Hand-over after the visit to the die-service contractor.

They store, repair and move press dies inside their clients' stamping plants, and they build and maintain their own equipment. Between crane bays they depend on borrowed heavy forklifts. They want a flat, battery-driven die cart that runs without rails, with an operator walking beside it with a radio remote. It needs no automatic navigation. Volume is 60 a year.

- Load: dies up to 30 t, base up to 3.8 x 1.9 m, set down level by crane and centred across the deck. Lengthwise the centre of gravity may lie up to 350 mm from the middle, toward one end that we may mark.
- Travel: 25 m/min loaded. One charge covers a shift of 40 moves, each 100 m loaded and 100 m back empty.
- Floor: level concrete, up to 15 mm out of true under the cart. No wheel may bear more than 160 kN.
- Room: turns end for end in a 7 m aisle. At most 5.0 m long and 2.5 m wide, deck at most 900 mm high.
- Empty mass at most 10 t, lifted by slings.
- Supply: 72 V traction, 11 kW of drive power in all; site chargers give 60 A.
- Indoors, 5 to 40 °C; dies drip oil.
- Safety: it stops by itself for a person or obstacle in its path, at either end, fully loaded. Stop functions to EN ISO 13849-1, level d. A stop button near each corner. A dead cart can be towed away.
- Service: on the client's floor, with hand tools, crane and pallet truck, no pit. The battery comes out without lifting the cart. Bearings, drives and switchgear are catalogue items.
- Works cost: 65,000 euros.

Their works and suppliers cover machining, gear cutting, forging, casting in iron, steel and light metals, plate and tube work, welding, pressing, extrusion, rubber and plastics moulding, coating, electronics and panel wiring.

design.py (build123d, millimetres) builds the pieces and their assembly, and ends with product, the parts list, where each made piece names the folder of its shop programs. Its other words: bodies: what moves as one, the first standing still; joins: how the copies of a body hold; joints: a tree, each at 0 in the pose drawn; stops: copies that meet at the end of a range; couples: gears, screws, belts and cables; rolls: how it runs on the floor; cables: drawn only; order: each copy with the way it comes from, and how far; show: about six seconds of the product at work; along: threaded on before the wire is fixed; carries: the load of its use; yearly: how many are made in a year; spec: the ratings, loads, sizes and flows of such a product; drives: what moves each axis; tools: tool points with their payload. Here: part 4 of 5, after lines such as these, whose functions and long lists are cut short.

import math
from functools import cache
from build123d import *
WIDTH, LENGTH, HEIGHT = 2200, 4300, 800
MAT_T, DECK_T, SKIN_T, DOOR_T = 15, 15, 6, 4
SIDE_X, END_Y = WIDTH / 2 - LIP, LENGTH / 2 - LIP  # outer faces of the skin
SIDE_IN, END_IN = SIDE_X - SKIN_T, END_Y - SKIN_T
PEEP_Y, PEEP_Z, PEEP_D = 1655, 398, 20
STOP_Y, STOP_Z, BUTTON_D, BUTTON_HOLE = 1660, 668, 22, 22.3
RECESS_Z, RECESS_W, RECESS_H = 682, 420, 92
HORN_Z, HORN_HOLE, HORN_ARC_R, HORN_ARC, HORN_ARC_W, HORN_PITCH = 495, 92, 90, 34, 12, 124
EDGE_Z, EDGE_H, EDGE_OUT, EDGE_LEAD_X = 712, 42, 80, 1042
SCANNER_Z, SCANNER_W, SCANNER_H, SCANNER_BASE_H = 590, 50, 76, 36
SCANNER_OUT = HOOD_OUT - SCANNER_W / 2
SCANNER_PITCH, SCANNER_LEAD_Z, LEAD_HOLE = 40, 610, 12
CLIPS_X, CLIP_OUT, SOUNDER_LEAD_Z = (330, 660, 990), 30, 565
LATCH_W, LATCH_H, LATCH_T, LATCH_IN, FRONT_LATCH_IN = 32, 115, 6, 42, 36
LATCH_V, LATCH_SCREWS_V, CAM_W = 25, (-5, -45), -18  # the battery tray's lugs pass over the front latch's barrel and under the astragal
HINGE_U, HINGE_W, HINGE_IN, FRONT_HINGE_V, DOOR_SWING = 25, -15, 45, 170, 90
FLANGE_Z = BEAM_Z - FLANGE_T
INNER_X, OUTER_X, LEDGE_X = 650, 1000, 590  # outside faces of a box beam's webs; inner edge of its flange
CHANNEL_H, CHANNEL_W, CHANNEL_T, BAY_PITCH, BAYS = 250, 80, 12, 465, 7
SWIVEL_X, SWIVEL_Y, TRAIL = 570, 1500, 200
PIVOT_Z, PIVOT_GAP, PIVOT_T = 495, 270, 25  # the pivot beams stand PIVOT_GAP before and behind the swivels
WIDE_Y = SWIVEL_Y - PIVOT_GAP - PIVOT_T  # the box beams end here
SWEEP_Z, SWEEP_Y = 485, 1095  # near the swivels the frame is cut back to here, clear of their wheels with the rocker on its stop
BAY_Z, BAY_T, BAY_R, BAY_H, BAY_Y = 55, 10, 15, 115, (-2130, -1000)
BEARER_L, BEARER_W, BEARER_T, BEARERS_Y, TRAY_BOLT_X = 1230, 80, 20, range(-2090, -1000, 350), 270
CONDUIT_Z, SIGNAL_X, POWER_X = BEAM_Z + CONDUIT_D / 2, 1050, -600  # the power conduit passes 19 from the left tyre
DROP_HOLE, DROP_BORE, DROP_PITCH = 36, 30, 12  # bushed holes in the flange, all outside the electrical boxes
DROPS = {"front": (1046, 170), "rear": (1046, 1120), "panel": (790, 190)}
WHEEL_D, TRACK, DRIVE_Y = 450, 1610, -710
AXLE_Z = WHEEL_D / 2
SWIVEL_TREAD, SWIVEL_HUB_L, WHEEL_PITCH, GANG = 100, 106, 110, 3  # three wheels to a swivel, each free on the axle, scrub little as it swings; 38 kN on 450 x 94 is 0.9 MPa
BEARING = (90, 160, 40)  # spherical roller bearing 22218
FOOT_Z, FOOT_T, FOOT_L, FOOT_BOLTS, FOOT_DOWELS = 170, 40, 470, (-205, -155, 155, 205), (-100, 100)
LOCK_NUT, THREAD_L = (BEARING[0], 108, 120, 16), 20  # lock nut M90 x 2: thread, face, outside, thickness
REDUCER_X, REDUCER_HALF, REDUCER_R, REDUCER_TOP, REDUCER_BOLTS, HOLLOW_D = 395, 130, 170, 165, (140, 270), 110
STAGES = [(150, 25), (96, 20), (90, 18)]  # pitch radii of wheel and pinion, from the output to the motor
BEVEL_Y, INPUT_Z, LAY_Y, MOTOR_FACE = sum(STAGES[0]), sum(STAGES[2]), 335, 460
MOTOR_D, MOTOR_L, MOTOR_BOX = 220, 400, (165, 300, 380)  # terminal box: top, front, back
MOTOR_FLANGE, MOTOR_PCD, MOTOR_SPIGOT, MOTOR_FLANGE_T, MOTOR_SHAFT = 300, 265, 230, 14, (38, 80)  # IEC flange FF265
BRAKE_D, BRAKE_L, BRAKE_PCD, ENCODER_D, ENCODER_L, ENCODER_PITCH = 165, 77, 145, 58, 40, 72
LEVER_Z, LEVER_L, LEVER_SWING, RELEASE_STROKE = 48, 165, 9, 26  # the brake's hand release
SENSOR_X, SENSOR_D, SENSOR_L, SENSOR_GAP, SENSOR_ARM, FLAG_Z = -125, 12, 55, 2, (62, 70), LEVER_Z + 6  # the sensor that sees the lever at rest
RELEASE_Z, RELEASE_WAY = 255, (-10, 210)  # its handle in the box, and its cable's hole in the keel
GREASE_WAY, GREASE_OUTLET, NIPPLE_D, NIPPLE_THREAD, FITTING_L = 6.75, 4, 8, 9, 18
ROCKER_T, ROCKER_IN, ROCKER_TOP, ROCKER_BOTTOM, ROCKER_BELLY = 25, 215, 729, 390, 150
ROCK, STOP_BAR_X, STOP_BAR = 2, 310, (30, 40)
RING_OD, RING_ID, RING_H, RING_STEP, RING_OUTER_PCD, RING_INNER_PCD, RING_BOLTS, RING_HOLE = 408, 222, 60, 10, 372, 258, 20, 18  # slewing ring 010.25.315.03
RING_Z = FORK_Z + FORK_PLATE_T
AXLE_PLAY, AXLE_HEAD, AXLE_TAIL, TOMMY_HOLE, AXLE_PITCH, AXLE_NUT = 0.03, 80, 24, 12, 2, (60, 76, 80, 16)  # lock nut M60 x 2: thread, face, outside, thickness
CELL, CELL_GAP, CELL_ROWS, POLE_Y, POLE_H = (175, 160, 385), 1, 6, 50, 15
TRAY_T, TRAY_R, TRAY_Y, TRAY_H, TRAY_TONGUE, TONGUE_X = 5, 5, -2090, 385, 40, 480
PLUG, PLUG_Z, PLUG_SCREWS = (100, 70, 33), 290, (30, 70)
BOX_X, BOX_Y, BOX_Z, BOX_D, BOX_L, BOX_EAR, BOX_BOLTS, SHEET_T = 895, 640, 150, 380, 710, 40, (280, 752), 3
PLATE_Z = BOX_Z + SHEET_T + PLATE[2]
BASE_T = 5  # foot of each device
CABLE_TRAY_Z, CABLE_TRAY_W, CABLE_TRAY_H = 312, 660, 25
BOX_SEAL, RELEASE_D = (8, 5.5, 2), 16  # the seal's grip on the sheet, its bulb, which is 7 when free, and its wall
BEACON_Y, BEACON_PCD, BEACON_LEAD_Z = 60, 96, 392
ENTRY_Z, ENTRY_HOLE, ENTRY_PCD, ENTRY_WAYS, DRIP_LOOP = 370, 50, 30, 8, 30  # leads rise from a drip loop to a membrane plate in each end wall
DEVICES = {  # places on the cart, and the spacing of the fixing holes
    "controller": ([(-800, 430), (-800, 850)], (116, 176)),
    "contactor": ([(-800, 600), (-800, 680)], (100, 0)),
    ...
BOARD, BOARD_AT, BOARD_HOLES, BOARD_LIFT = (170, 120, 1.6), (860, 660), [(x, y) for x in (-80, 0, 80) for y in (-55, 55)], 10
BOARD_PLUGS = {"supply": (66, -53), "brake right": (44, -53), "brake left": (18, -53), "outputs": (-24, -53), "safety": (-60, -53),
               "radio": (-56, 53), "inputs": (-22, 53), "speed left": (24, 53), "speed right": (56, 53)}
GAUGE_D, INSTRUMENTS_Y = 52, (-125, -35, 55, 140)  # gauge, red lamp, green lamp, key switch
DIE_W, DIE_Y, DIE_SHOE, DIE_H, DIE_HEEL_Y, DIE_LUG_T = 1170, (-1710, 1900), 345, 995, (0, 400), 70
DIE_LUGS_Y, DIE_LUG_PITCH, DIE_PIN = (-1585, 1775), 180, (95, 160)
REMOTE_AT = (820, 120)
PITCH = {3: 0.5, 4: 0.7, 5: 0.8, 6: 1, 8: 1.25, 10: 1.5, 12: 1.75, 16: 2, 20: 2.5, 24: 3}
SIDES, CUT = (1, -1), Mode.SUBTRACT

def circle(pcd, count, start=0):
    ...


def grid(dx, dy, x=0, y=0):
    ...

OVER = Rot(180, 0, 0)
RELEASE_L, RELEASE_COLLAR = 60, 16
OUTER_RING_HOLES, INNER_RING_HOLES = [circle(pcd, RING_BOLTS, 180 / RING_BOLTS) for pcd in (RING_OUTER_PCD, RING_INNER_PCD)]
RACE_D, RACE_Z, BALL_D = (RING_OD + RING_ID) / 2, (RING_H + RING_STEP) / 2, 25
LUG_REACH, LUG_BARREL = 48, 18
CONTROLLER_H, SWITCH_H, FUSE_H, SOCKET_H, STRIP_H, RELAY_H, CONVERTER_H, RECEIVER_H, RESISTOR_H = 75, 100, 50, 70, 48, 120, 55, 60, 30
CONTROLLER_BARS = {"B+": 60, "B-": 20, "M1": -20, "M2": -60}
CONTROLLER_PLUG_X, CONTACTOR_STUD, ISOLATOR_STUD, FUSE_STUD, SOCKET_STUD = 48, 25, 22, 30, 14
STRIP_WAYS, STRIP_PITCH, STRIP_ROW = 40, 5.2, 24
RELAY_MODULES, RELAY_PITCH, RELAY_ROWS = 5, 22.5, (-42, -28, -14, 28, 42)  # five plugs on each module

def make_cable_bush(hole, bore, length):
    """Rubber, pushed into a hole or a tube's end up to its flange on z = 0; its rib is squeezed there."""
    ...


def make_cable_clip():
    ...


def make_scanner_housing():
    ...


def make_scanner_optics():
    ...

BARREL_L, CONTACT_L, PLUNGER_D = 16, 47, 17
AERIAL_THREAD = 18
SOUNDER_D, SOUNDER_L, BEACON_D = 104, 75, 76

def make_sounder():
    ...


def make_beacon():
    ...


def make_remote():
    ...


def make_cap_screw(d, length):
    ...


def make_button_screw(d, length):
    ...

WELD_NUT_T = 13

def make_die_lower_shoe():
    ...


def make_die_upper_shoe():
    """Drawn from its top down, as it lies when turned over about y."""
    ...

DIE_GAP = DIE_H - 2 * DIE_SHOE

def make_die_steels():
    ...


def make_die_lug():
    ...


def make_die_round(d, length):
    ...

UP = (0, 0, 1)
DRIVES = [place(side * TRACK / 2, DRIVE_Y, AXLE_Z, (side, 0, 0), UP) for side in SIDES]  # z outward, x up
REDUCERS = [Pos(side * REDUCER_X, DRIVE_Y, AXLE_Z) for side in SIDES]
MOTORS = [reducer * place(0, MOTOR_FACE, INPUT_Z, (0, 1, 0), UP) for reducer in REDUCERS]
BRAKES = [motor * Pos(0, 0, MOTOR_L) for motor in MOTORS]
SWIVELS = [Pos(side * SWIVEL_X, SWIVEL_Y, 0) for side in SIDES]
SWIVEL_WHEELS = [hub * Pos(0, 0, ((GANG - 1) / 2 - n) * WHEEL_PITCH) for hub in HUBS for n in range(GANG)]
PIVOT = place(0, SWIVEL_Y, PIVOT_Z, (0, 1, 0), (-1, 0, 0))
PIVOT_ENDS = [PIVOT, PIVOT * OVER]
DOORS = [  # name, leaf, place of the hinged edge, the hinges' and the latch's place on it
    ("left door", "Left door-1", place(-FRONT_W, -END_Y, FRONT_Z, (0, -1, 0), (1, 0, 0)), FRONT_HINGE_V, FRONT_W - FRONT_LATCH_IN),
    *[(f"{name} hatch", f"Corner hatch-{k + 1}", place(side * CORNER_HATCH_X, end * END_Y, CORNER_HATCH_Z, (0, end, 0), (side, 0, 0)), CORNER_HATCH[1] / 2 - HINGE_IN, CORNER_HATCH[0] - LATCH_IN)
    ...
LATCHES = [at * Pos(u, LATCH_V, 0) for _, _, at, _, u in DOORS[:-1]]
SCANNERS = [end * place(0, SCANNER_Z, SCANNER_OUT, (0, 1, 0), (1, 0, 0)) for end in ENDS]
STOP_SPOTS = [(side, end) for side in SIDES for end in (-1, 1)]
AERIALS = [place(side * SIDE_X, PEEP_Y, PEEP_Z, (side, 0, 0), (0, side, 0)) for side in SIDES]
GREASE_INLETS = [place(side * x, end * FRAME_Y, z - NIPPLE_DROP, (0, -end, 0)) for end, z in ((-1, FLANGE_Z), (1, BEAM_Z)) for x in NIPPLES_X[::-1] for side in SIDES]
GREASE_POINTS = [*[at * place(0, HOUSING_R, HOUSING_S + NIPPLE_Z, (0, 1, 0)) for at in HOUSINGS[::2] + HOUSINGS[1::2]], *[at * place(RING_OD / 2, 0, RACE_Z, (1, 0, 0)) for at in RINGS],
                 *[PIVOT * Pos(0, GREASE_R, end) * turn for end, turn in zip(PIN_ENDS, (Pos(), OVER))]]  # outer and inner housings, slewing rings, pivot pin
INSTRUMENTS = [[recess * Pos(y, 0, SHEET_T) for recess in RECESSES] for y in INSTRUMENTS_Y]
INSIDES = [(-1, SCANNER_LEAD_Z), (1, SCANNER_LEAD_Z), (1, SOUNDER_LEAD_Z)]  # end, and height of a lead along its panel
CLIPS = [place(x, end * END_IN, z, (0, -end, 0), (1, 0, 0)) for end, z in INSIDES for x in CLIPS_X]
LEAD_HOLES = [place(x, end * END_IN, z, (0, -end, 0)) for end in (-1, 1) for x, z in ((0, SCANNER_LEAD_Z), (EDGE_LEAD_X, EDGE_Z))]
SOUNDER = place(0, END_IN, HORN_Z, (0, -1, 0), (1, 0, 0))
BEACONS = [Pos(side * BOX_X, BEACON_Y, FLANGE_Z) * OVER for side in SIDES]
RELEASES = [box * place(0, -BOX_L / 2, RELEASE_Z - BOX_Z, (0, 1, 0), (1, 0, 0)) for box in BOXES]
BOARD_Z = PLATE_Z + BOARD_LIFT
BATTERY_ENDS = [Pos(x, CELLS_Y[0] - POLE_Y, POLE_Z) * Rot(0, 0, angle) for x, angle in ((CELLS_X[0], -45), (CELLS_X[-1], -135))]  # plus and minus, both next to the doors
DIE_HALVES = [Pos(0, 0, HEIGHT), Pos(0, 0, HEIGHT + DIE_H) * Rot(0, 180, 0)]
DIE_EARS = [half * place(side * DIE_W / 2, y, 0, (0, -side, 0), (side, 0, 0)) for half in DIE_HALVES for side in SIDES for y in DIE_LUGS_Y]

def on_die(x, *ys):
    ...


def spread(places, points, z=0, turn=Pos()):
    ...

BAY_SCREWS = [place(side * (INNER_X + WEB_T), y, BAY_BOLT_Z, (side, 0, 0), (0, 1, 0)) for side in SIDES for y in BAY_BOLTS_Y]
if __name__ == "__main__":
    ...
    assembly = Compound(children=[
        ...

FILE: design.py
        *[at * make_scanner_housing() for at in SCANNERS],  # Scanner housing
        *[at * make_scanner_optics() for at in SCANNERS],  # Scanner optics
        *[at * make_button_screw(3, 8) for at in spread(SCANNERS, grid(SCANNER_PITCH, 0), -SHEET_T, OVER)],  # Scanner screw
        *[at * make_cable_bush(LEAD_HOLE, 7, SKIN_T) for at in LEAD_HOLES],  # Panel grommet
        *[at * make_cable_clip() for at in CLIPS],  # Cable clip
        SOUNDER * make_sounder(),  # Sounder-1
        *[at * make_cap_screw(5, 10) for at in spread([SOUNDER], grid(HORN_PITCH, 0), BASE_T)],  # Sounder screw
        *[at * make_beacon() for at in BEACONS],  # Beacon
        *[at * make_cap_screw(6, 16) for at in spread(BEACONS, grid(BEACON_PCD, 0), BASE_T)],  # Beacon screw
        Pos(*REMOTE_AT, HEIGHT) * Rot(0, 0, -40) * make_remote(),  # Remote-1

        DIE_HALVES[0] * make_die_lower_shoe(),  # Die lower shoe-1
        DIE_HALVES[1] * make_die_upper_shoe(),  # Die upper shoe-1
        Pos(0, 0, HEIGHT + DIE_SHOE) * make_die_steels(),  # Die steels-1
        *[at * Pos(0, 0, side * DIE_LUG_PITCH / 2) * make_die_lug() for at in DIE_EARS for side in SIDES],  # Die lug
        *[at * Pos(*DIE_PIN, -145) * make_die_round(80, 290) for at in DIE_EARS],  # Die lug pin
        *[at * make_die_round(80, DIE_GAP) for at in on_die(490, -1370, 1610)],  # Die pillar
        *[at * make_die_round(140, 135) for at in on_die(505, -1220, 1460)],  # Die stop block
        *[at * make_die_round(75, DIE_GAP) for at in on_die(520, -1030, 1270)],  # Die post
        *[at * make_die_round(80, 130) for at in on_die(520, -1500, -480, 1740)],  # Die cushion
    ])


# ======== Names, joints, cables and order

def of(piece, *numbers):
    return [f"{piece}-{n}" for n in numbers]


def first(piece, count):
    return of(piece, *range(1, count + 1))


def share(piece, k, each=1):
    """The copies of a piece that belong to unit k (from 0)."""
    return of(piece, *range(k * each + 1, (k + 1) * each + 1))


def point(at, x=0, y=0, z=0):
    return [round(v, 3) for v in (at * Pos(x, y, z)).position]


def way(at, x=0, y=0, z=0):
    return [round(b - a, 3) for a, b in zip(point(at), point(at, x, y, z))]


def made(name, material, finish, **more):
    return {name: {"folder": name.lower().replace(" ", "_"), "material": material, "finish": finish, **more}}


def all_made(names, material, finish):
    return {name: entry for n in names.split(", ") for name, entry in made(n, material, finish).items()}


def bought(what, material, finish, grams, *threads, **more):
    return {"bought": what, "material": material, "finish": finish, "grams": grams, **({"threads": list(threads)} if threads else {}), **more}


def thread(d, start, end, pitch=None, male=False):
    return {"male": male, "d": d, "pitch": pitch or PITCH[d], "from": list(start), "to": list(end)}


def tapped(d, points, z0, z1):
    return [thread(d, (*p, z0), (*p, z1)) for p in points]


def barrel(d=22):
    return thread(d, (0, 0, -1), (0, 0, -BARREL_L), 1.5, True)


def ring_nut(d=22):
    return thread(d, (0, 0, 0), (0, 0, -6), 1.5)


def joined(how, pieces, *others):
    return [[a, b, how] for a in pieces for b in others]


def put(copies, *path):
    """A step of the order; path leads from the copies' place outward."""
    return {"put": copies, "path": [list(move) for move in path]} if path else {"put": copies}


def along(at, distance):
    return way(at, z=distance)


def lead(d, finish, *corners, radius=None, ends=("frame", "frame")):
    """A cable through these corners, each rounded to 3.2 diameters or the given radius; ends are the bodies that hold its ends."""
    spots = [Vector(*c) for c in corners]
    ways = [(b - a).normalized() for a, b in zip(spots, spots[1:])]
    through = [(ends[0], spots[0], ways[0])]
    for spot, before, after in zip(spots[1:], ways, ways[1:]):
        back = (radius or 3.2 * d) * math.tan(math.radians(before.get_angle(after) / 2))
        through += [("frame", spot - before * back, before), ("frame", spot + after * back, after)]
    through.append((ends[1], spots[-1], ways[-1]))
    return {"d": d, "finish": finish, "through": [[body, [round(v, 2) for v in p], [round(v, 4) for v in w]] for body, p, w in through]}


def arch(d, finish, start, end, z, *between):
    """A cable that rises from one terminal to the height z, and drops onto another."""
    return lead(d, finish, start, (*start[:2], z), *[(*p, z) for p in between], (*end[:2], z), end)


def terminal(kind, height, dx=0, dy=0, k=0):
    x, y = DEVICES[kind][0][k]
    return x + dx, y + dy, PLATE_Z + height


def bar(k, name, dx=0):
    return terminal("controller", CONTROLLER_H, dx, CONTROLLER_BARS[name] * (1 - 2 * k), k)


# The cores of each circuit, in their order on the terminal strips; a way takes two cores.
OWN_CIRCUITS = {"beacon": 2, "fault lamp": 2, "ready lamp": 2, "key": 4, "front stop": 4, "rear stop": 4}
SIGNAL_TRUNK = {"left beacon": 2, "left fault lamp": 2, "controller 1": 4, "controller 2": 4}
SAFETY_TRUNK = {"left ready lamp": 2, "left key": 4, "left front stop": 4, "left rear stop": 4, "charger": 2, "contactor 1": 4, "contactor 2": 4}
CIRCUITS = {1: {"gauge": 2, "sounder": 2, "front scanner": 5, "rear scanner": 5, **OWN_CIRCUITS, "front edge": 2, "rear edge": 2, **SIGNAL_TRUNK, **SAFETY_TRUNK},  # 72 cores on 37 ways
            -1: {"tap": 2, "logic 1": 2, "logic 2": 2, "gauge": 2, **OWN_CIRCUITS, **SIGNAL_TRUNK, **SAFETY_TRUNK}}  # 62 cores on 31 ways; the first four are bridged, at 72 V
GUARDS = ["front scanner", "rear scanner", "ready lamp", "key", "front stop", "rear stop", "front edge", "rear edge", *SAFETY_TRUNK]
RELAY_PLUGS = [*GUARDS, "right encoder", "left encoder", "right release", "left release", "watchdog", "board", "remote"]


def strip(side, circuit, row=1, shift=0):
    """The middle of a circuit's ways on a box's terminal strip; row 1 takes the cart's cables, and row -1 those of the box."""
    ways = [name for name, cores in CIRCUITS[side].items() for _ in range(math.ceil(cores / 2))]
    n = ways.index(circuit) + (ways.count(circuit) - 1) / 2 + shift
    return terminal("strip", STRIP_H, side * row * STRIP_ROW, (n - (STRIP_WAYS - 1) / 2) * STRIP_PITCH, side < 0)


def relay(plug):
    module, row = divmod(RELAY_PLUGS.index(plug), len(RELAY_ROWS))
    return terminal("relay", RELAY_H, ((RELAY_MODULES - 1) / 2 - module) * RELAY_PITCH, RELAY_ROWS[row])


def header(name, dx=0):
    x, y = BOARD_PLUGS[name]
    return BOARD_AT[0] + x + dx, BOARD_AT[1] + y, BOARD_Z + BOARD[2] + (12 if y < 0 else 9.2)  # heights of the power and the signal headers


RED, BLACK, GREY, ORANGE = "red rubber", "black rubber", "grey plastic", "orange rubber"
CROSS_Z, UPPER_Z, KEEL_IN, BOX_IN = CABLE_TRAY_Z + 12, CABLE_TRAY_Z + 38, INNER_X - 60, BOX_X - BOX_D / 2 + 30


def battery_cables():
    y, aside = TRAY_Y - PLUG[2] / 2, 10 - LEDGE_X
    ends = [terminal("isolator", SWITCH_H, dy=-ISOLATOR_STUD), bar(1, "B-", 10)]
    for lug, finish, up, lane, end in zip(BATTERY_ENDS, (RED, BLACK), SIDES, (176, 212), ends):
        z, pipe, start = PLUG_Z + 16 * up, CONDUIT_Z + 7.5 * up, point(lug, LUG_REACH, 0, LUG_BARREL / 2)
        yield lead(14, finish, start, (start[0] + up * (start[1] - y), y, start[2]), (lane, y, start[2]), (lane, y, z), (PLUG[0], y, z))
        drop = -560 + 16 * up
        yield lead(14, finish, (-PLUG[0], y, z), (aside, y, z), (aside, -2000, z), (aside, -1890, pipe), (aside, -1830, pipe), (POWER_X, -1750, pipe),
                   (POWER_X, 410, pipe), (drop, 500, pipe), (drop, end[1], pipe), (drop, end[1], 340), (*end[:2], 340), end)


def power_box_cables():
    fed, switched = [lambda dy, k=k: terminal("contactor", SWITCH_H, (2 * k - 1) * CONTACTOR_STUD, dy, k) for k in (0, 1)]
    fused = lambda dx, dy=0: terminal("fuse", FUSE_H, dx, dy - FUSE_STUD)
    yield arch(14, RED, terminal("isolator", SWITCH_H, dy=ISOLATOR_STUD), terminal("fuse", FUSE_H, dy=FUSE_STUD), 310)
    yield arch(14, RED, fused(7), fed(7), 318)
    yield arch(14, RED, terminal("contactor", SWITCH_H, CONTACTOR_STUD), terminal("contactor", SWITCH_H, -CONTACTOR_STUD, k=1), 305)
    yield arch(12, RED, switched(-7), bar(0, "B+", 10), 362)
    yield arch(12, RED, switched(7), bar(1, "B+", 10), 302)
    yield arch(12, BLACK, bar(1, "B-", -10), bar(0, "B-", 10), 395)
    yield arch(10, RED, terminal("socket", SOCKET_H, 20, SOCKET_STUD), terminal("fuse", FUSE_H, 0, -FUSE_STUD, 1), 305)
    yield arch(10, RED, terminal("fuse", FUSE_H, 0, FUSE_STUD, 1), fed(-8), 292)
    yield arch(10, BLACK, terminal("socket", SOCKET_H, 20, -SOCKET_STUD), bar(0, "B-", -10), 272)
    yield arch(4, RED, fused(-7, -7), terminal("resistor", RESISTOR_H, 0, -30), 235)
    yield arch(4, RED, terminal("resistor", RESISTOR_H, 0, 30), bar(1, "B+", -12), 262)
    yield arch(4, GREY, terminal("socket", SOCKET_H, 38, 0), strip(-1, "charger", -1), 280)  # interlock
    for k in (0, 1):
        yield arch(5, GREY, terminal("contactor", SWITCH_H - 15, -30, 25, k), strip(-1, f"contactor {k + 1}", -1), 294 - 6 * k)  # coil and mirror contact
        yield arch(5, GREY, terminal("controller", CONTROLLER_H, -CONTROLLER_PLUG_X, -12, k), strip(-1, f"controller {k + 1}", -1), 274 - 18 * k)  # ready and standstill contacts
        yield arch(4, RED, terminal("controller", CONTROLLER_H, -CONTROLLER_PLUG_X, 12, k), strip(-1, f"logic {k + 1}", -1), 266 - 16 * k)
    yield arch(4, RED, fused(-8, 5), strip(-1, "tap", -1), 240)
    yield arch(4, BLACK, bar(1, "B-", -17), strip(-1, "tap", -1.3), 270)
    for n, circuit in enumerate(OWN_CIRCUITS):
        yield arch(4, GREY, strip(-1, circuit, -1), strip(-1, f"left {circuit}", -1), 224 + 4 * n)


def drive_cables():
    for side, motor, k, name in zip(SIDES, MOTORS, (1, 0), ("right", "left")):
        for pole, dy in (("M1", 25), ("M2", -25)):
            end, (x, y, z) = bar(k, pole), point(motor, MOTOR_BOX[0] - 25, dy, MOTOR_BOX[2])
            yield lead(12, ORANGE, (x, y, z), (x, end[1], z), (x, end[1], CROSS_Z), (*end[:2], CROSS_Z), end)
        x, y, z = point(motor, BRAKE_D / 2 + 5, 0, MOTOR_L + 58)
        end, lane = header(f"brake {name}"), BOX_Y - 20 * side
        yield lead(6, BLACK, (x, y, z), (x, y, z + 28), (x, lane, z + 28), (x, lane, CROSS_Z), (BOX_IN, lane, CROSS_Z), (*end[:2], CROSS_Z), end)
        (x, y, z), end = point(motor, MOTOR_BOX[0] - 8, 0, MOTOR_BOX[2]), terminal("controller", CONTROLLER_H, CONTROLLER_PLUG_X, -18 * side, k)
        yield lead(7, ORANGE, (x, y, z), (x, end[1], z), (x, end[1], UPPER_Z), (*end[:2], UPPER_Z), end)  # field
        for dz, rise, end, level in ((10, 36, terminal("controller", CONTROLLER_H, CONTROLLER_PLUG_X, 10 * side, k), CROSS_Z + 14), (-10, 50, relay(f"{name} encoder"), UPPER_Z)):
            x, y, z = point(motor, ENCODER_D / 2, 0, MOTOR_L + BRAKE_L + ENCODER_L / 2 + dz)
            yield lead(6, GREY, (x, y, z), (x, y, z + rise), (x, end[1], z + rise), (x, end[1], level), (*end[:2], level), end)
        (x, y, z), end = point(BRAKES[1 - k], SENSOR_X, 0, FLAG_Z + SENSOR_GAP + SENSOR_L), relay(f"{name} release")
        beside = x + side * ENCODER_D
        yield lead(5, GREY, (x, y, z), (x, y + 30, z), (beside, y + 30, FLANGE_Z), (beside, end[1], FLANGE_Z), (beside, end[1], UPPER_Z), (*end[:2], UPPER_Z), end)
        x, y, z = point(BRAKES[1 - k], -LEVER_L, 0, LEVER_Z - 5)
        end = point(RELEASES[1 - k], z=-10 - RELEASE_STROKE - RELEASE_COLLAR)
        yield lead(5, BLACK, (x, y, z), (x, RELEASE_WAY[0], z), (end[0], RELEASE_WAY[0], end[2]), end, radius=90, ends=(f"{name} brake lever", f"{name} release"))  # Bowden cable
        end, lane = terminal("controller", CONTROLLER_H, CONTROLLER_PLUG_X, -5 * side, k), BOX_Y + 50 + 8 * side
        yield arch(6, GREY, header(f"speed {name}"), end, CROSS_Z + 24, (BOX_IN, lane), (KEEL_IN, lane), (-KEEL_IN, end[1]))


def control_box_cables():
    for d, circuit, lane in ((9, "controller 1", 835), (12, "left rear stop", 890)):  # 12 and 25 cores between the boxes, fanned out over their trunk's ways at both ends
        yield arch(d, GREY, strip(-1, circuit), strip(1, circuit), CROSS_Z + 14, (-BOX_IN - 30, lane), (BOX_IN + 30, lane))
    yield arch(7, BLACK, strip(-1, "tap"), terminal("converter", CONVERTER_H, 0, -62), CROSS_Z + 6, (-BOX_IN, 810), (-KEEL_IN + 100, 810), (KEEL_IN, 460), (BOX_IN, 460))
    yield arch(4, RED, terminal("converter", CONVERTER_H, 30, -62), strip(1, "gauge", -1), 240)
    yield arch(7, RED, terminal("converter", CONVERTER_H, 0, 62), header("supply"), 260)
    yield arch(7, GREY, terminal("receiver", RECEIVER_H, 0, 45), header("radio"), 270)
    yield arch(6, GREY, terminal("receiver", RECEIVER_H, -35, 45), relay("remote"), 312, (735, 560), (735, 780))  # the remote's stop
    yield arch(7, RED, relay("board"), header("safety"), 305)
    yield arch(4, GREY, relay("watchdog"), header("outputs", -10), 320)
    for n, circuit in enumerate(GUARDS):
        yield arch(4, GREY, strip(1, circuit, -1, shift="scanner" in circuit), relay(circuit), 296 + 2 * n)
    to_board = [("front scanner", "inputs", -8), ("rear scanner", "inputs", -2), ("controller 1", "inputs", 4), ("controller 2", "inputs", 9),
                ("sounder", "outputs", -4), ("beacon", "outputs", 0), ("left beacon", "outputs", 4), ("fault lamp", "outputs", 8), ("left fault lamp", "outputs", 12)]
    for n, (circuit, plug, dx) in enumerate(to_board):
        start = strip(1, circuit, -1, shift=-0.5 * ("scanner" in circuit))
        yield arch(4, GREY, start, header(plug, dx), 226 + 5 * n, (start[0] - 50, min(start[1], 780)))


def entry(side, end, n, circuit=None):
    """The corners of a lead through membrane n of a box's end wall, and on to its circuit's ways."""
    dx, dz = circle(ENTRY_PCD, ENTRY_WAYS)[n]
    through = [(side * (BOX_X + dx), BOX_Y + end * (BOX_L / 2 + out), ENTRY_Z + dz) for out in (30, -40)]
    return through + ([(*strip(side, circuit)[:2], ENTRY_Z + dz), strip(side, circuit)] if circuit else [])


def dropped(side, hole, spot, z, n, circuit):
    """The corners of a lead from the height z down through a bush in the flange, round its drip loop and into the box."""
    x, y = grid(DROP_PITCH, DROP_PITCH, *DROPS[hole])[spot]
    inside = entry(side, 1 if hole == "rear" else -1, n, circuit)
    low = inside[0][2] - DRIP_LOOP
    return [(side * x, y, z), (side * x, y, low), (inside[0][0], y, low), *inside]


def field_cables():
    def piped(side, end, spot, circuit, *start):
        """From a device along the signal conduit, at the height of its last corner."""
        rest, (x, _, z) = dropped(side, ends[end], spot, start[-1][2], (1, 0, 7, 6)[spot], circuit), start[-1]
        return lead(6, GREY, *start, (x, rest[0][1] + end * 45, z), *rest)

    near, far, ends = SIGNAL_X - 8, SIGNAL_X + 8, {-1: "front", 1: "rear"}
    for side, end in STOP_SPOTS:
        back, y = side * (OUTER_X + 22), end * STOP_Y  # a loop lets the button be drawn out with its plug
        yield piped(side, end, 2 + (end < 0), f"{ends[end]} stop", (side * (SIDE_X - CONTACT_L), y, STOP_Z), (back, y, STOP_Z), (back, y + end * 140, STOP_Z - 30), (side * far, y + end * 60, CONDUIT_Z + 8))
    for end in (-1, 1):
        gap = end * (END_IN - CLIP_OUT)
        yield piped(1, end, end < 0, f"{ends[end]} edge", (near, end * END_Y, EDGE_Z), (near, end * 2000, EDGE_Z), (near, end * 1740, CONDUIT_Z + 8))
        yield piped(1, end, end > 0, f"{ends[end]} scanner", (0, end * (END_Y + SCANNER_OUT - SCANNER_W / 2), SCANNER_LEAD_Z), (0, gap, SCANNER_LEAD_Z),
                    (near, gap, SCANNER_LEAD_Z), (near, end * 2000, SCANNER_LEAD_Z), (near, end * 1800, CONDUIT_Z - 8))
    yield piped(1, 1, 3, "sounder", (SOUNDER_D / 2, gap, HORN_Z), (150, gap, HORN_Z), (250, gap, SOUNDER_LEAD_Z), (far, gap, SOUNDER_LEAD_Z), (far, 2000, SOUNDER_LEAD_Z), (far, 1850, CONDUIT_Z - 8))
    for k, side in enumerate(SIDES):
        start = (side * BOX_X, BEACON_Y + BEACON_D / 2, BEACON_LEAD_Z)
        yield lead(5, GREY, start, *entry(side, -1, 2, "beacon"))
        for n, (row, circuit) in enumerate(zip(INSTRUMENTS, ("gauge", "fault lamp", "ready lamp", "key"))):
            start, rest = point(row[k], z=-CONTACT_L), dropped(side, "panel", n, RECESS_Z, (3, 4, 5, 7)[n], circuit)
            yield lead(5, GREY, start, (rest[0][0], *start[1:]), *rest)


def aerial_cables():
    for side, at in zip(SIDES, AERIALS):
        x, end, inside = side * (SIDE_IN - 35), terminal("receiver", RECEIVER_H, -32 - 8 * side, -45), entry(side, 1, 3)
        z, y = inside[0][2], DROPS["rear"][1] - 40
        crossing = [(-KEEL_IN - 210, 790, 348), (BOX_IN - 5, 790, 348), (BOX_IN + 20, 700, z)] if side < 0 else [(end[0] + 30, 860, z)]
        yield lead(5, BLACK, point(at, z=-BARREL_L), (x, PEEP_Y, PEEP_Z), (x, WIDE_Y, PEEP_Z), (inside[0][0], y, z - 10), *inside, *crossing, (*end[:2], z), end)


def grease_hoses():
    starts, ends = [[point(at, z=FITTING_L) for at in places] for places in (GREASE_POINTS, GREASE_INLETS)]
    ahead, high, behind = BAY_Y[1] + 32, AXLE_Z + FOOT_Z - FOOT_T - 10, SWIVEL_Y + 470
    for (x, y, z), end in zip(starts[:4], ends):
        beside = x + math.copysign(54, x * (abs(x) - TRACK / 2))
        round_housing = [(x, y + 45, z), (beside, y + 45, high), (beside, ahead, high)] if y > DRIVE_Y else [(x, ahead, z)]
        yield lead(6, BLACK, (x, y, z), *round_housing, (end[0], ahead, high), (end[0], ahead - 200, end[2]), end)
    for side, start, end in zip(SIDES, starts[4:], ends[4:]):  # these hang in a loop, as the rings rock
        under = [side * (OUTER_X - 80), SWIVEL_Y + PIVOT_GAP, SWEEP_Z - 20]
        yield {"d": 6, "finish": BLACK, "through": [["rocker", start, [side, 0, 0]], ["frame", under, [0, 1, 0]], ["frame", end, [0, 1, 0]]]}
    (_, rear, z), (_, front, _), low = *starts[6:], ROCKER_BOTTOM - 25
    yield lead(6, BLACK, (0, rear, z), (0, behind, z), (ends[6][0], behind, ends[6][2]), ends[6])
    yield lead(6, BLACK, (0, front, z), (0, front - 45, z), (0, front - 45, low), (0, behind, low), (ends[7][0], behind, ends[7][2]), ends[7])


S235, S355, SHAFT_STEEL, BEARING_STEEL = "mild steel S235", "structural steel S355", "alloy steel 42CrMo4", "bearing steel 100Cr6"
YELLOW, DARK = "#e3a51f paint", "#26272a paint"
TREAD_COMPOUND = "hot-cast polyurethane, 95 Shore A, bonded to the core"
HINGE, LATCH = "concealed weld-on cabinet hinge, 90 degrees, 8 mm pin", "flat cabinet latch 115 x 32, quarter turn with detent and key lock"
MAIN_BEARING, HUB_BEARING = "spherical roller bearing 22218, 90 x 160 x 40", "taper roller bearing 33013, 65 x 100 x 27"
SLEWING_RING = "sealed four-point ball slewing bearing 010.25.315.03, 222 x 408 x 70, 20 holes in each ring, the outer ones tapped"
REDUCER = "helical-bevel reducer, three stages, 144:1, 8000 N m, 12000 momentary, hollow shaft 80 with two keyways, IEC 132 flange"
MOTOR = "separately excited DC traction motor 72 V 5.5 kW, 1500 rpm at full field and 2800 at most, flange FF265"
BRAKE = "spring-applied brake 45 N m, 24 V 50 W, bore 30, with hand release and an arm for its sensor"
ENCODER = "hollow-shaft safety encoder, 1024 lines, bore 12, with two isolated outputs: incremental and sine-cosine"
STOP_BUTTON, SCANNER = "screw-in emergency stop button M22 x 1.5, twist release, 2 NC, M12 plug", "2D laser scanner 24 V 3 W, 4 m, two monitored stop outputs and a warning output"
RELEASE = "twist-lock pull handle for a Bowden cable, 26 stroke, M16 bush"
CONNECTOR, DIE = "keyed battery connector SB350, two poles, 350 A", "press die, the cart's load"

PIECES = {
    **all_made("Deck plate, Side skirt, Front panel, Rear panel, Recess wall, Instrument panel, Scanner bracket, Astragal, Striker, "
               "Cross beam, Stop bar, Pocket lip, Service plate, Long conduit, Signal conduit, Short conduit, Cable tray", S235, YELLOW),
    **all_made("Outer web, Inner web, Diaphragm, Beam flange, End beam, Pivot beam, Pivot boss, Deck rib, Tail rib, Lifting lug, Bearing pad, Drive gusset, Torque bracket, "
               "Access seat, Access cover, Left door, Right door, Corner hatch, Side hatch", S355, YELLOW),
    **all_made("Keel, Keel flange, Bearing housing, Torque arm, Rocker web, Rocker top, Rocker bottom, Rocker bulkhead, Ring seat, Rocker boss, Fork plate, Fork cheek, Head cheek, Fork brace", S355, DARK),
    **all_made("Bay side, Catch block, Bay floor, Bearer, Tray runner, Tray guide, Battery tray, Tray front, Tray back, Tray eye, Tray lug, Door keeper, Box shell, Box back", S235, DARK),
    **made("End plate", S355, "zinc steel"),
    **all_made("Buffer washer, Buffer tube, Keeper plate, Bay packer, Control plate, Power plate", S235, "zinc steel"),
    **all_made("Wheel sleeve, Neck sleeve, Seal ring, Distance tube, Blind cover, Open cover", "steel C45", "blackened steel"),
    **all_made("Drive shaft, Swivel axle, Pivot pin", SHAFT_STEEL, "blackened steel"),
    **all_made("Drive wheel core, Swivel wheel core", "cast steel", DARK),
    **made("Drive tyre", "rubber", "#8c8a66 rubber", compound=TREAD_COMPOUND),
    **made("Swivel tyre", "rubber", "#8c8a66 rubber", compound=TREAD_COMPOUND),
    **all_made("Short link, Long link", "copper", "black paint"),  # tinned, and insulated with epoxy powder between the contacts
    **made("Deck mat", "rubber NBR", "#3b393c rubber"),  # dies drip oil
    "Pivot bush": bought("flanged bronze bush 80 x 95 x 80, flange 105 x 7.5", "phosphor bronze", "bronze", 1550),
    **made("Edge rail", "aluminium 6063-T6", "black anodised aluminium"),
    **made("Control board", "FR4", "green"),
    "Hinge fixed leaf": bought(HINGE, S235, YELLOW, 130),
    "Hinge moving leaf": bought(HINGE, S235, YELLOW, 80),
    "Latch body": bought(LATCH, "zinc", "chrome", 140, *tapped(4, [(0, v - LATCH_V) for v in LATCH_SCREWS_V], 0, LATCH_T)),
    "Latch handle": bought(LATCH, "zinc", "chrome", 85, *tapped(5, [(0, 0)], CAM_W - 2.8, CAM_W + 9)),
    "Latch cam": bought(LATCH, S235, "zinc steel", 17),
    "Wheel key": bought("parallel key DIN 6885 A 28 x 16 x 160", "steel C45", "steel", 540),
    "Reducer key": bought("parallel key DIN 6885 A 22 x 14 x 220", "steel C45", "steel", 520),
    "Main bearing outer ring": bought(MAIN_BEARING, BEARING_STEEL, "ground steel", 1300),
    "Main bearing inner ring": bought(MAIN_BEARING, BEARING_STEEL, "ground steel", 2100),
    "Hub bearing cup": bought(HUB_BEARING, BEARING_STEEL, "ground steel", 270),
    "Hub bearing cone": bought(HUB_BEARING, BEARING_STEEL, "ground steel", 500),
    "Slewing outer ring": bought(SLEWING_RING, SHAFT_STEEL, "blackened steel", 21000, *tapped(16, OUTER_RING_HOLES, RING_STEP + RING_H, RING_STEP),
                                 thread(NIPPLE_D, (RING_OD / 2, 0, RACE_Z), (RING_OD / 2 - NIPPLE_THREAD, 0, RACE_Z))),
    "Slewing inner ring": bought(SLEWING_RING, SHAFT_STEEL, "blackened steel", 18000),
    "Lock nut": bought("bearing nut M90 x 2, 120 x 16, with locking insert", "steel C45", "steel", 560, thread(BEARING[0], (0, 0, 0), (0, 0, LOCK_NUT[3]), 2)),
    "Axle nut": bought("bearing nut M60 x 2, 80 x 16, with locking insert", "steel C45", "steel", 260, thread(AXLE_NUT[0], (0, 0, 0), (0, 0, AXLE_NUT[3]), AXLE_PITCH)),
    "Bay nut": bought("hexagon weld nut DIN 929 M16", S235, DARK, 29, thread(16, (0, 0, 0), (0, 0, WELD_NUT_T))),
    "Main seal": bought("rotary shaft seal 125 x 150 x 12, single lip", "rubber NBR", BLACK, 75),
    "Neck seal": bought("rotary shaft seal 100 x 125 x 12", "rubber NBR", BLACK, 60),
    "Hub seal": bought("rotary shaft seal 80 x 100 x 10", "rubber NBR", BLACK, 35),
    **dict.fromkeys(("Grease nipple", "Pivot nipple"), bought("cone-head lubricator, M8 taper thread", "zinc steel", "zinc steel", 5, thread(NIPPLE_D, (0, 0, -6.5), (0, 0, 0), male=True))),
    "Hose fitting": bought("straight screw-in fitting for 6 mm high-pressure grease hose, M8 taper thread", "zinc steel", "zinc steel", 11, thread(NIPPLE_D, (0, 0, -6.5), (0, 0, 0), male=True)),
    "End lock washer": bought("wedge-locking washer pair for M20, 21.4 x 30.7 x 3.4", "steel C45", "zinc steel", 10),
    "Pivot shim": bought("shim ring DIN 988, 80 x 100 x 2", "steel DC01", "steel", 44),
    "Buffer": bought("torque arm rubber buffer 140 x 37 x 28, 65 Shore A", "rubber NR", BLACK, 455),
    "Reducer housing": bought(REDUCER, "cast iron", "#3c5a78 paint", 150000, *tapped(16, grid(*REDUCER_BOLTS), REDUCER_TOP, REDUCER_TOP - 26),
                              *[thread(12, (x, MOTOR_FACE, INPUT_Z + z), (x, MOTOR_FACE - 22, INPUT_Z + z)) for x, z in circle(MOTOR_PCD, 4, 45)]),
    "Reducer output": bought(REDUCER, "case-hardening steel 16MnCr5", "steel", 54000),
    "Reducer bevel shaft": bought(REDUCER, "case-hardening steel 16MnCr5", "steel", 8000),
    "Reducer lay shaft": bought(REDUCER, "case-hardening steel 16MnCr5", "steel", 9500),
    "Reducer input": bought(REDUCER, "case-hardening steel 16MnCr5", "steel", 1600),
    "Motor stator": bought(MOTOR, "steel", "black paint", 56000, *tapped(8, circle(BRAKE_PCD, 3, 60), MOTOR_L, MOTOR_L - 18)),
    "Motor rotor": bought(MOTOR, "steel", "copper", 27000),
    "Brake body": bought(BRAKE, "steel", "zinc steel", 7300, *tapped(4, grid(0, ENCODER_PITCH), BRAKE_L, BRAKE_L - 10), thread(SENSOR_D, *[(SENSOR_X, 0, z) for z in SENSOR_ARM[::-1]], 1)),
    "Brake disc": bought(BRAKE, "steel", "steel", 700),
    "Brake lever": bought(BRAKE, "steel", "zinc steel", 230),
    "Release sensor": bought("fail-safe inductive sensor M12 x 1, 24 V, two monitored outputs, on within 4 mm, with plug", "stainless steel 304", "chrome", 35, thread(SENSOR_D, (0, 0, 1), (0, 0, SENSOR_L - 12), 1, True)),
    "Sensor nut": bought("ring nut M12 x 1", "brass C360", "chrome", 8, thread(SENSOR_D, (0, 0, 0), (0, 0, -6), 1)),
    "Release body": bought(RELEASE, "steel", "zinc steel", 70, thread(RELEASE_D, (0, 0, -1), (0, 0, -BARREL_L), 1.5, True)),
    "Release handle": bought(RELEASE, "steel", "red paint", 140),
    "Release nut": bought(RELEASE, "steel", "zinc steel", 11, ring_nut(RELEASE_D)),
    "Encoder body": bought(ENCODER, "aluminium", "aluminium", 190),
    "Encoder hub": bought(ENCODER, "stainless steel 304", "steel", 60, thread(4, (13, 0, ENCODER_L + 5), (6, 0, ENCODER_L + 5))),
    "Cell": bought("sealed lead-acid traction cell 2 V 450 Ah", "PP", "light grey plastic", 28000, *tapped(10, grid(0, 2 * POLE_Y), CELL[2] + POLE_H, CELL[2] - 3)),
    "Cable lug": bought("insulated tubular cable lug 50 mm2, M10", "copper", "black plastic", 35),
    "Pole bolt": bought("insulated battery pole screw M10 x 16, thread-locked", "steel", "black plastic", 24, thread(10, (0, 0, -16), (0, 0, 0), male=True)),
    "Pack fuse": bought("insulated bolt-in traction fuse 200 A, 150 V DC, breaks 20 kA", "copper", "white plastic", 45),
    "Battery socket": bought(CONNECTOR, "PC", GREY, 380),
    "Battery plug": bought(CONNECTOR, "PC", GREY, 380),
    "Window grommet": bought("oval rubber brush grommet 180 x 60, 3 mm panel", "rubber NBR", BLACK, 12),
    "Lead grommet": bought("snap-in membrane grommet IP65 for a 50 mm hole, eight cables of 3 to 7 mm", "rubber NBR", BLACK, 25),
    "Box seal": bought("clip-on edge seal with a 7 mm bulb, for 3 mm sheet, 1230 long", "rubber NBR", BLACK, 110),
    "Panel grommet": bought("push-in cable grommet for a 12 mm hole", "rubber NBR", BLACK, 1),
    "Conduit bush": bought("push-in rubber end bush for 42 x 3 tube", "rubber NBR", BLACK, 4),
    "Flange bush": bought("push-in rubber cable bush for a 36 mm hole, 26 long", "rubber NBR", BLACK, 11),
    "Cable clip": bought("adhesive stand-off cable clip for a 6 mm cable", "PA6", "black plastic", 5),
    "Motor controller": bought("four-quadrant DC motor controller 72 V 200 A, with field output, encoder input, ready and standstill contacts, and terminal cover", "aluminium", "black plastic", 2700),
    "Contactor": bought("DC contactor 250 A 96 V, coil 24 V 13 W with its own suppressor, with mirror contact and terminal cover", "PA6", "black plastic", 1300),
    "Isolator": bought("battery isolator switch 250 A 96 V, with terminal cover", "PA6", "red plastic", 600),
    "Fuse holder": bought("traction fuse 200 A, 150 V DC, breaks 20 kA, in a covered holder with a fused 10 A tap", "PA6", "black plastic", 220),
    "Charge fuse": bought("traction fuse 80 A, 150 V DC, breaks 20 kA, in a covered holder", "PA6", "black plastic", 200),
    "Precharge resistor": bought("aluminium-housed resistor 220 ohm 50 W", "aluminium", "aluminium", 150),
    "Charge socket": bought("charge socket SB175 on a foot, with interlock contacts", "PC", "blue plastic", 300),
    "Terminal strip": bought("double-deck terminal strip on its rail, 40 ways of 5.2, 80 poles, 20 A, with plug-in bridges", "PA6", GREY, 620),
    "Safety relay": bought("modular configurable safety relay 24 V, 36 inputs, two for 8k2 edges, speed, direction and standstill monitor for two encoders, monitored reset, contacts 8 A",
                           "PC", "yellow plastic", 750),
    "Converter": bought("isolated DC/DC converter 72 V to 24 V 300 W", "aluminium", "aluminium", 1100),
    "Receiver": bought("industrial radio remote receiver 24 V, 2.4 GHz, with two aerial sockets, four relays, a 0-10 V speed output and a stop relay", "PA6", "yellow plastic", 550),
    "Aerial": bought("through-panel button aerial 2.4 GHz, M18 x 1.5, with coaxial lead", "PC", "black plastic", 15, thread(AERIAL_THREAD, (0, 0, 1 - SKIN_T), (0, 0, -BARREL_L), 1.5, True)),
    "Aerial nut": bought("panel ring nut M18 x 1.5", "PA6", "black plastic", 2, ring_nut(AERIAL_THREAD)),
    "Remote": bought("industrial radio remote handset with speed setting and stop button", "PA6", "black plastic", 350),
    "Board spacer": bought("spacer sleeve 3.2 x 6 x 10, nylon", "PA6", "white plastic", 0.3),
    "Battery gauge": bought("battery gauge 72 V, 52 mm", "ABS", "black plastic", 110, barrel(GAUGE_D)),
    "Gauge nut": bought("panel ring nut M52 x 1.5", "PA6", "black plastic", 5, ring_nut(GAUGE_D)),
    "Fault lamp": bought("signal lamp 22 mm, LED, 24 V, red", "PC", "red plastic", 20, barrel()),

    "Ready lamp": bought("signal lamp 22 mm, LED, 24 V, green", "PC", "#35d060 plastic", 20, barrel()),
    "Key switch": bought("panel key switch 22 mm, off, on, and a spring-return reset, 2 NO", "zinc", "chrome", 58, barrel()),
    "Lamp nut": bought("panel ring nut M22 x 1.5", "PA6", GREY, 3, ring_nut()),
    "Stop button body": bought(STOP_BUTTON, "zinc", "chrome", 30, barrel()),
    "Stop button head": bought(STOP_BUTTON, "PA6", "red plastic", 12),
    "Stop button contacts": bought(STOP_BUTTON, "PA6", GREY, 14),
    "Safety edge": bought("pressure-sensitive safety edge 42 x 80, 2192 long, 8k2, with end caps", "rubber NBR", "#2c2b2d rubber", 4400),
    "Scanner housing": bought(SCANNER, "aluminium", "#2f7fc4 paint", 110, *tapped(3, grid(SCANNER_PITCH, 0), 0, 7)),
    "Scanner optics": bought(SCANNER, "PC", "black plastic", 50),
    "Sounder": bought("travel alarm sounder 24 V 5 W", "ABS", "black plastic", 350),
    "Beacon": bought("LED warning beacon 24 V 3 W, red", "PC", "red plastic", 220),
    **{name: {"bought": size} for size, names in {
        "ISO4017 M24x130": ["Catch bolt"], "ISO4017 M20x120": ["Hanger bolt"], "ISO4017 M20x65": ["Foot bolt", "End bolt"], "ISO4017 M16x55": ["Bay bolt"], "ISO4017 M16x50": ["Arm bolt"],
        "ISO4017 M12x30": ["Motor bolt", "Tray bolt"], "ISO4017 M10x25": ["Cover bolt", "Keeper bolt"], "ISO4017 M8x20": ["Box bolt"],
        "ISO4762 M16x80": ["Inner ring screw"], "ISO4762 M16x55": ["Outer ring screw"], "ISO4762 M8x90": ["Brake screw"], "ISO4762 M6x16": ["Beacon screw"], "ISO4762 M5x12": ["Socket screw"],
        "ISO4762 M5x10": ["Device screw", "Sounder screw"], "ISO4762 M4x8": ["Encoder screw"], "ISO4762 M3x16": ["Board screw"],
        "ISO7380 M6x12": ["Panel screw"], "ISO7380 M6x10": ["Plate screw"], "ISO7380 M5x10": ["Cam screw", "Rail screw"], "ISO7380 M4x8": ["Latch screw"], "ISO7380 M3x8": ["Scanner screw"],
        "ISO10642 M10x30": ["Access screw"], "ISO7089 M20": ["Foot washer"], "ISO7089 M12": ["Tray washer"], "ISO7089 M5": ["Cam washer"], "ISO2338 12x40": ["Housing dowel"], "ISO4026 M4x6": ["Encoder set screw"]}.items() for name in names},
    **{f"Die {name}": bought(DIE, "cast iron", finish, 1000 * kg, prop=True) for name, finish, kg in [
        ("lower shoe", "#2b382e paint", 8500), ("upper shoe", "#2b382e paint", 8800), ("steels", "blackened steel", 5400), ("lug", "#e6e6e2 paint", 26), ("lug pin", "dark grey paint", 11),
        ("pillar", "chrome", 12), ("stop block", "#d02a28 paint", 15), ("post", "#6e2228 paint", 10), ("cushion", "#c08038 plastic", 1)]},
}
DIE_COPIES = [c for name, count in [("lower shoe", 1), ("upper shoe", 1), ("steels", 1), ("lug", 16), ("lug pin", 8), ("pillar", 4), ("stop block", 4), ("post", 4), ("cushion", 6)] for c in first(f"Die {name}", count)]

BODIES = {"frame": []}
JOINS, JOINTS, STOPPED, COUPLES = [], [], [], []


def hinge(name, on, at, axis, copies, **more):
    BODIES[name] = copies
    JOINTS.append({"name": name, "type": "hinge", "on": on, "moves": name, "at": at, "axis": axis, **more})


def each(k, pieces, count=1):
    return [c for piece in pieces.split(", ") for c in share(piece, k, count)]


# Bolts without a locking washer or insert are set with thread locker, which is not listed as a join
# Each reducer rides on its shaft and leans on its buffers; its case is counted with the frame
# The frame is one weldment: MAG fillet welds, stitched along the skin.
DECK, SKINS = "Deck plate-1", ["Front panel-1", "Rear panel-1"]
JOINS += joined("weld", [*first("Outer web", 2), *first("Inner web", 2), *first("End beam", 2), *first("Pivot beam", 2), *first("Cross beam", BAYS - 1), *first("Deck rib", 3 * BAYS), *first("Tail rib", 3),
                         *first("Diaphragm", 12), *first("Stop bar", 2), *first("Access seat", 2), *first("Lifting lug", 4), *first("Pocket lip", 4), *first("Drive gusset", 6), *first("Side skirt", 2), *SKINS], DECK)
JOINS += joined("weld", first("End beam", 2) + first("Pivot beam", 2), *first("Outer web", 2)) + joined("weld", ["End beam-1", "Pivot beam-2", *first("Cross beam", BAYS - 1)], *first("Inner web", 2))
JOINS += joined("weld", SKINS, *first("Side skirt", 2)) + joined("weld", first("Tail rib", 3), "Pivot beam-1", "End beam-2") + joined("weld", first("Bearer", len(BEARERS_Y)), "Bay floor-1")
JOINS += joined("weld", first("Keel", 2), "Cable tray-1") + joined("weld", first("Bay side", 2), "Front panel-1") + joined("weld", ["Long conduit-1"], "Beam flange-2")
JOINS += joined("weld", first("Tray runner", 2) + first("Tray guide", 2), *first("Bearer", len(BEARERS_Y))) + joined("weld", first("Bay nut", len(BAY_SCREWS)), "Bay floor-1")
JOINS += joined("weld", of("Service plate", 3, 4), "End beam-2") + joined("weld", first("Tray lug", 2) + ["Tray eye-1"], "Battery tray-1") + [["Tray eye-1", "Tray front-1", "weld"]]
BAY_WALLS = ["End beam-1", *first("Cross beam", BAYS - 1), "Pivot beam-2"]
for k in range(BAYS):
    JOINS += joined("weld", share("Deck rib", k, 3), *BAY_WALLS[k:k + 2])
for k in (0, 1):
    JOINS += joined("weld", share("Diaphragm", k, 6), *each(k, "Outer web, Inner web")) + joined("weld", each(k, "Lifting lug, Recess wall", 2), *each(k, "Outer web"))
    JOINS += joined("weld", each(k, "Outer web, Inner web, Keel, Bay side, Torque bracket, Signal conduit, Short conduit, Side skirt, Bearing pad, Service plate"), *each(k, "Beam flange"))
    JOINS += joined("weld", share("Drive gusset", k, 3), *each(k, "Inner web, Beam flange")) + joined("weld", share("Drive gusset", k, 3)[:2], *each(k, "Torque bracket"))
    JOINS += joined("weld", share("Pocket lip", k, 2), *each(k, "Side skirt")) + [[*each(k, "Scanner bracket"), SKINS[k], "weld"], [*each(k, "Box seal, Box shell"), "clamp"]]
    JOINS += [[*each(k, pair), "weld"] for pair in ("Keel, Keel flange", "Pivot beam, Pivot boss", "Rocker web, Rocker boss", "Box shell, Box back", "Ring seat, Rocker bulkhead", "Fork plate, Fork brace")]
    JOINS += [[*each(k, pair), "press"] for pair in ("Rocker boss, Pivot bush", "Drive shaft, Drive wheel core", "Drive shaft, Wheel key", "Open cover, Neck seal")]
    JOINS += [[*each(k, "Drive tyre, Drive wheel core"), "overmould"]]
    JOINS += [[*each(k, "Safety edge, Edge rail"), "snap"]] + joined("snap", share("Lead grommet", k, 2), *each(k, "Box shell")) + joined("snap", share("Window grommet", k, 3), *each(k, "Box back"))
    JOINS += joined("weld", each(k, "Catch block"), *each(k, "Bay side, Beam flange")) + joined("press", share("Flange bush", k, len(DROPS)), *each(k, "Beam flange"))
    JOINS += joined("weld", each(k, "Fork cheek, Head cheek"), *each(k, "Fork plate, Fork brace"))
    JOINS += joined("press", each(k, "Main bearing inner ring, Reducer key", 2), *each(k, "Drive shaft"))
for k in range(4):
    JOINS += [[*each(k, "Lifting lug, Pocket lip"), "weld"]]
    JOINS += joined("press", each(k, "Main seal") + share("Housing dowel", k, 2), *each(k, "Bearing housing"))
for k in range(len(SWIVEL_WHEELS)):
    JOINS += [[*each(k, "Swivel tyre, Swivel wheel core"), "overmould"]] + joined("press", each(k, "Hub bearing cup, Hub seal", 2), *each(k, "Swivel wheel core"))
JOINS += joined("weld", ["Rocker top-1", "Rocker bottom-1", *first("Rocker bulkhead", 2), *first("Ring seat", 2)], *first("Rocker web", 2)) + joined("weld", first("Rocker bulkhead", 2), "Rocker top-1")
JOINS += joined("weld", ["Battery tray-1", "Door keeper-1"], "Tray front-1") + [["Battery tray-1", "Tray back-1", "weld"], ["Astragal-1", "Right door-1", "weld"], ["Battery plug-1", "Battery socket-1", "snap"]]
for k, conduit in enumerate(first("Signal conduit", 2) + ["Long conduit-1"] + first("Short conduit", 2)):
    JOINS += joined("press", share("Conduit bush", k, 2), conduit)
for k, skin in enumerate(SKINS):
    JOINS += joined("press", share("Panel grommet", k, 2), skin)
for k, (end, _) in enumerate(INSIDES):
    JOINS += joined("glue", share("Cable clip", k, len(CLIPS_X)), SKINS[end > 0])
JOINS += [["Deck mat-1", DECK, "glue"], ["Remote-1", "Deck mat-1", "rests"], ["Die lower shoe-1", "Deck mat-1", "rests"]] + joined("rests", first("Cell", CELL_ROWS ** 2), "Battery tray-1")

ACROSS, LENGTHWAYS = [1, 0, 0], [0, 1, 0]
for k, name in enumerate(("right", "left")):
    hinge(f"{name} wheel", "frame", point(DRIVES[k]), ACROSS, each(k, "Drive shaft, Drive wheel core, Drive tyre, Wheel key, Wheel sleeve, Neck sleeve, Reducer output, End plate, End lock washer, End bolt") + each(k, "Main bearing inner ring, Lock nut, Reducer key", 2))
    hinge(f"{name} bevel shaft", "frame", point(REDUCERS[k], y=BEVEL_Y), ACROSS, each(k, "Reducer bevel shaft"))
    hinge(f"{name} lay shaft", "frame", point(REDUCERS[k], y=LAY_Y), LENGTHWAYS, each(k, "Reducer lay shaft"))
    hinge(f"{name} rotor", "frame", point(MOTORS[k]), LENGTHWAYS, each(k, "Motor rotor, Reducer input, Brake disc, Encoder hub, Encoder set screw"))
    train = [(f"{name} {part}", f"Reducer {piece}-{k + 1}") for part, piece in (("wheel", "output"), ("bevel shaft", "bevel shaft"), ("lay shaft", "lay shaft"), ("rotor", "input"))]
    for (slow, wheel), (fast, pinion), (big, small), sense in zip(train, train[1:], STAGES, (-1, 1, -1)):
        COUPLES.append({"follows": fast, "drive": slow, "ratio": round(sense * big / small, 4), "between": [pinion, wheel], "unit": True})
    BODIES[f"{name} release"] = each(k, "Release handle")
    JOINTS.append({"name": f"{name} release", "type": "slide", "on": "frame", "moves": f"{name} release", "at": point(RELEASES[k]), "axis": LENGTHWAYS, "range": [0, RELEASE_STROKE],
                   "holds_by": each(k, "Release handle, Release body")})
    hinge(f"{name} brake lever", "frame", point(BRAKES[k], z=LEVER_Z), [-1, 0, 0], each(k, "Brake lever"), range=[0, LEVER_SWING])
    COUPLES.append({"follows": f"{name} brake lever", "drive": f"{name} release", "ratio": round(LEVER_SWING / RELEASE_STROKE, 4), "cable": True})
hinge("rocker", "frame", point(PIVOT), LENGTHWAYS, ["Rocker top-1", "Rocker bottom-1", *each(0, "Rocker web, Rocker bulkhead, Ring seat, Rocker boss, Pivot bush, Slewing outer ring", 2), *first("Outer ring screw", 2 * RING_BOLTS), *of("Hose fitting", 5, 6)],
      range=[-ROCK, ROCK], holds_by="load")
STOPPED += [{"joint": "rocker", "at": -side * ROCK, "between": ["Rocker top-1", f"Stop bar-{k + 1}"]} for k, side in enumerate(SIDES)]
for k, name in enumerate(("right", "left")):
    hinge(f"{name} swivel", "rocker", point(SWIVELS[k], z=RING_Z), list(UP),
          each(k, "Slewing inner ring, Fork plate, Fork cheek, Head cheek, Fork brace, Swivel axle, Axle nut") + share("Distance tube", k, GANG)
          + each(k, "Hub bearing cone, Seal ring", 2 * GANG) + share("Inner ring screw", k, RING_BOLTS))
    for n in range(GANG * k, GANG * (k + 1)):
        hinge(f"swivel wheel {n + 1}", f"{name} swivel", point(SWIVEL_WHEELS[n]), ACROSS, each(n, "Swivel wheel core, Swivel tyre") + each(n, "Hub bearing cup, Hub seal", 2))

DOOR_SKINS = [SKINS[0]] * 3 + [SKINS[1]] * 2 + first("Side skirt", 2) + [SKINS[0]]
for k, ((name, leaf, at, _, latch), skin) in enumerate(zip(DOORS, DOOR_SKINS)):
    fittings = each(k, "Latch body") + share("Latch screw", k, 2) if latch else ["Astragal-1"]
    hinge(name, "frame", point(at, HINGE_U, 0, HINGE_W), way(at, y=-1), [leaf, *share("Hinge moving leaf", k, 2), *fittings], range=[0, DOOR_SWING], holds_by="hand",
          after={f"{name} latch": 90} if latch else {"left door latch": 90, "left door": DOOR_SWING})
    JOINS += joined("weld", share("Hinge moving leaf", k, 2), leaf) + joined("weld", share("Hinge fixed leaf", k, 2), skin)
    STOPPED += [{"joint": name, "at": DOOR_SWING, "between": [leaf, f"Hinge fixed leaf-{2 * k + 1}"]}, {"joint": name, "at": 0, "between": [leaf, f"Striker-{k}" if 0 < k < 7 else "Door keeper-1"]}]
    if latch:
        hinge(f"{name} latch", name, point(LATCHES[k]), way(at, z=-1), each(k, "Latch handle, Latch cam, Cam washer, Cam screw"), range=[0, 90], holds_by=each(k, "Latch handle, Latch body"))
        JOINS += [[f"Striker-{k}", skin, "weld"]] * (k > 0)

BELOW, ABOVE = (0, 0, -900), (0, 0, 600)


def frame_order():
    """The frame is built on the upturned deck."""
    yield put([DECK])
    yield put(first("Outer web", 2) + first("Inner web", 2), BELOW)
    yield put(first("Diaphragm", 12) + first("End beam", 2) + first("Lifting lug", 4), BELOW)
    for k in range(BAYS):
        yield put(share("Deck rib", k, 3), BELOW)
        yield put([BAY_WALLS[k + 1]], (0, CHANNEL_W + 10, 0), BELOW)
    yield put(["Pivot beam-1"], BELOW)
    yield put(first("Tail rib", 3) + each(0, "Stop bar, Access seat", 2), BELOW)
    for k, at in enumerate(PIVOT_ENDS):
        yield put(each(k, "Pivot boss"), along(at, -100), BELOW)
    yield put(first("Drive gusset", 6), BELOW)
    yield put(first("Torque bracket", 2), BELOW)
    yield put(first("Beam flange", 2), BELOW)
    for k, side in enumerate(SIDES):
        for copy in each(k, "Recess wall, Pocket lip", 2):
            yield put([copy], (side * 200, 0, 0))
        yield put(each(k, "Signal conduit, Short conduit"), (side * 200, 0, 0))
    yield put(["Long conduit-1"], (0, -2600, 0))
    yield put(each(0, "Bearing pad, Keel, Bay side", 2) + first("Service plate", 4), BELOW)
    yield put(["Cable tray-1", *first("Catch block", 2)], BELOW)
    yield put(first("Keel flange", 2), BELOW)
    for skin in [*SKINS, *first("Side skirt", 2)]:
        doors = [k for k in (7, *range(7)) if DOOR_SKINS[k] == skin]
        out = along(DOORS[doors[0]][2], 200)
        back = [-v for v in out]
        steps = [put([skin]), put([f"Striker-{k}" for k in doors if 0 < k < 7], back)]
        steps += [put(each(SKINS.index(skin), "Scanner bracket"), out)] if skin in SKINS else []
        for k in doors:
            steps += [put([DOORS[k][1]], out), *[put(["Astragal-1"], back)] * (k == 7)]
            steps += [put(each(n, "Hinge fixed leaf, Hinge moving leaf"), back) for n in (2 * k, 2 * k + 1)]
        yield {"group": skin[:-2].lower() + skin[-2:], "steps": steps}
        yield put(["@" + skin[:-2].lower() + skin[-2:]], out)
    for k, at in enumerate(LATCHES):
        yield put(each(k, "Latch body, Latch handle"), along(at, 100))
        for copies in (share("Latch screw", k, 2), each(k, "Latch cam"), each(k, "Cam washer"), each(k, "Cam screw")):
            yield put(copies, along(at, -40), BELOW)
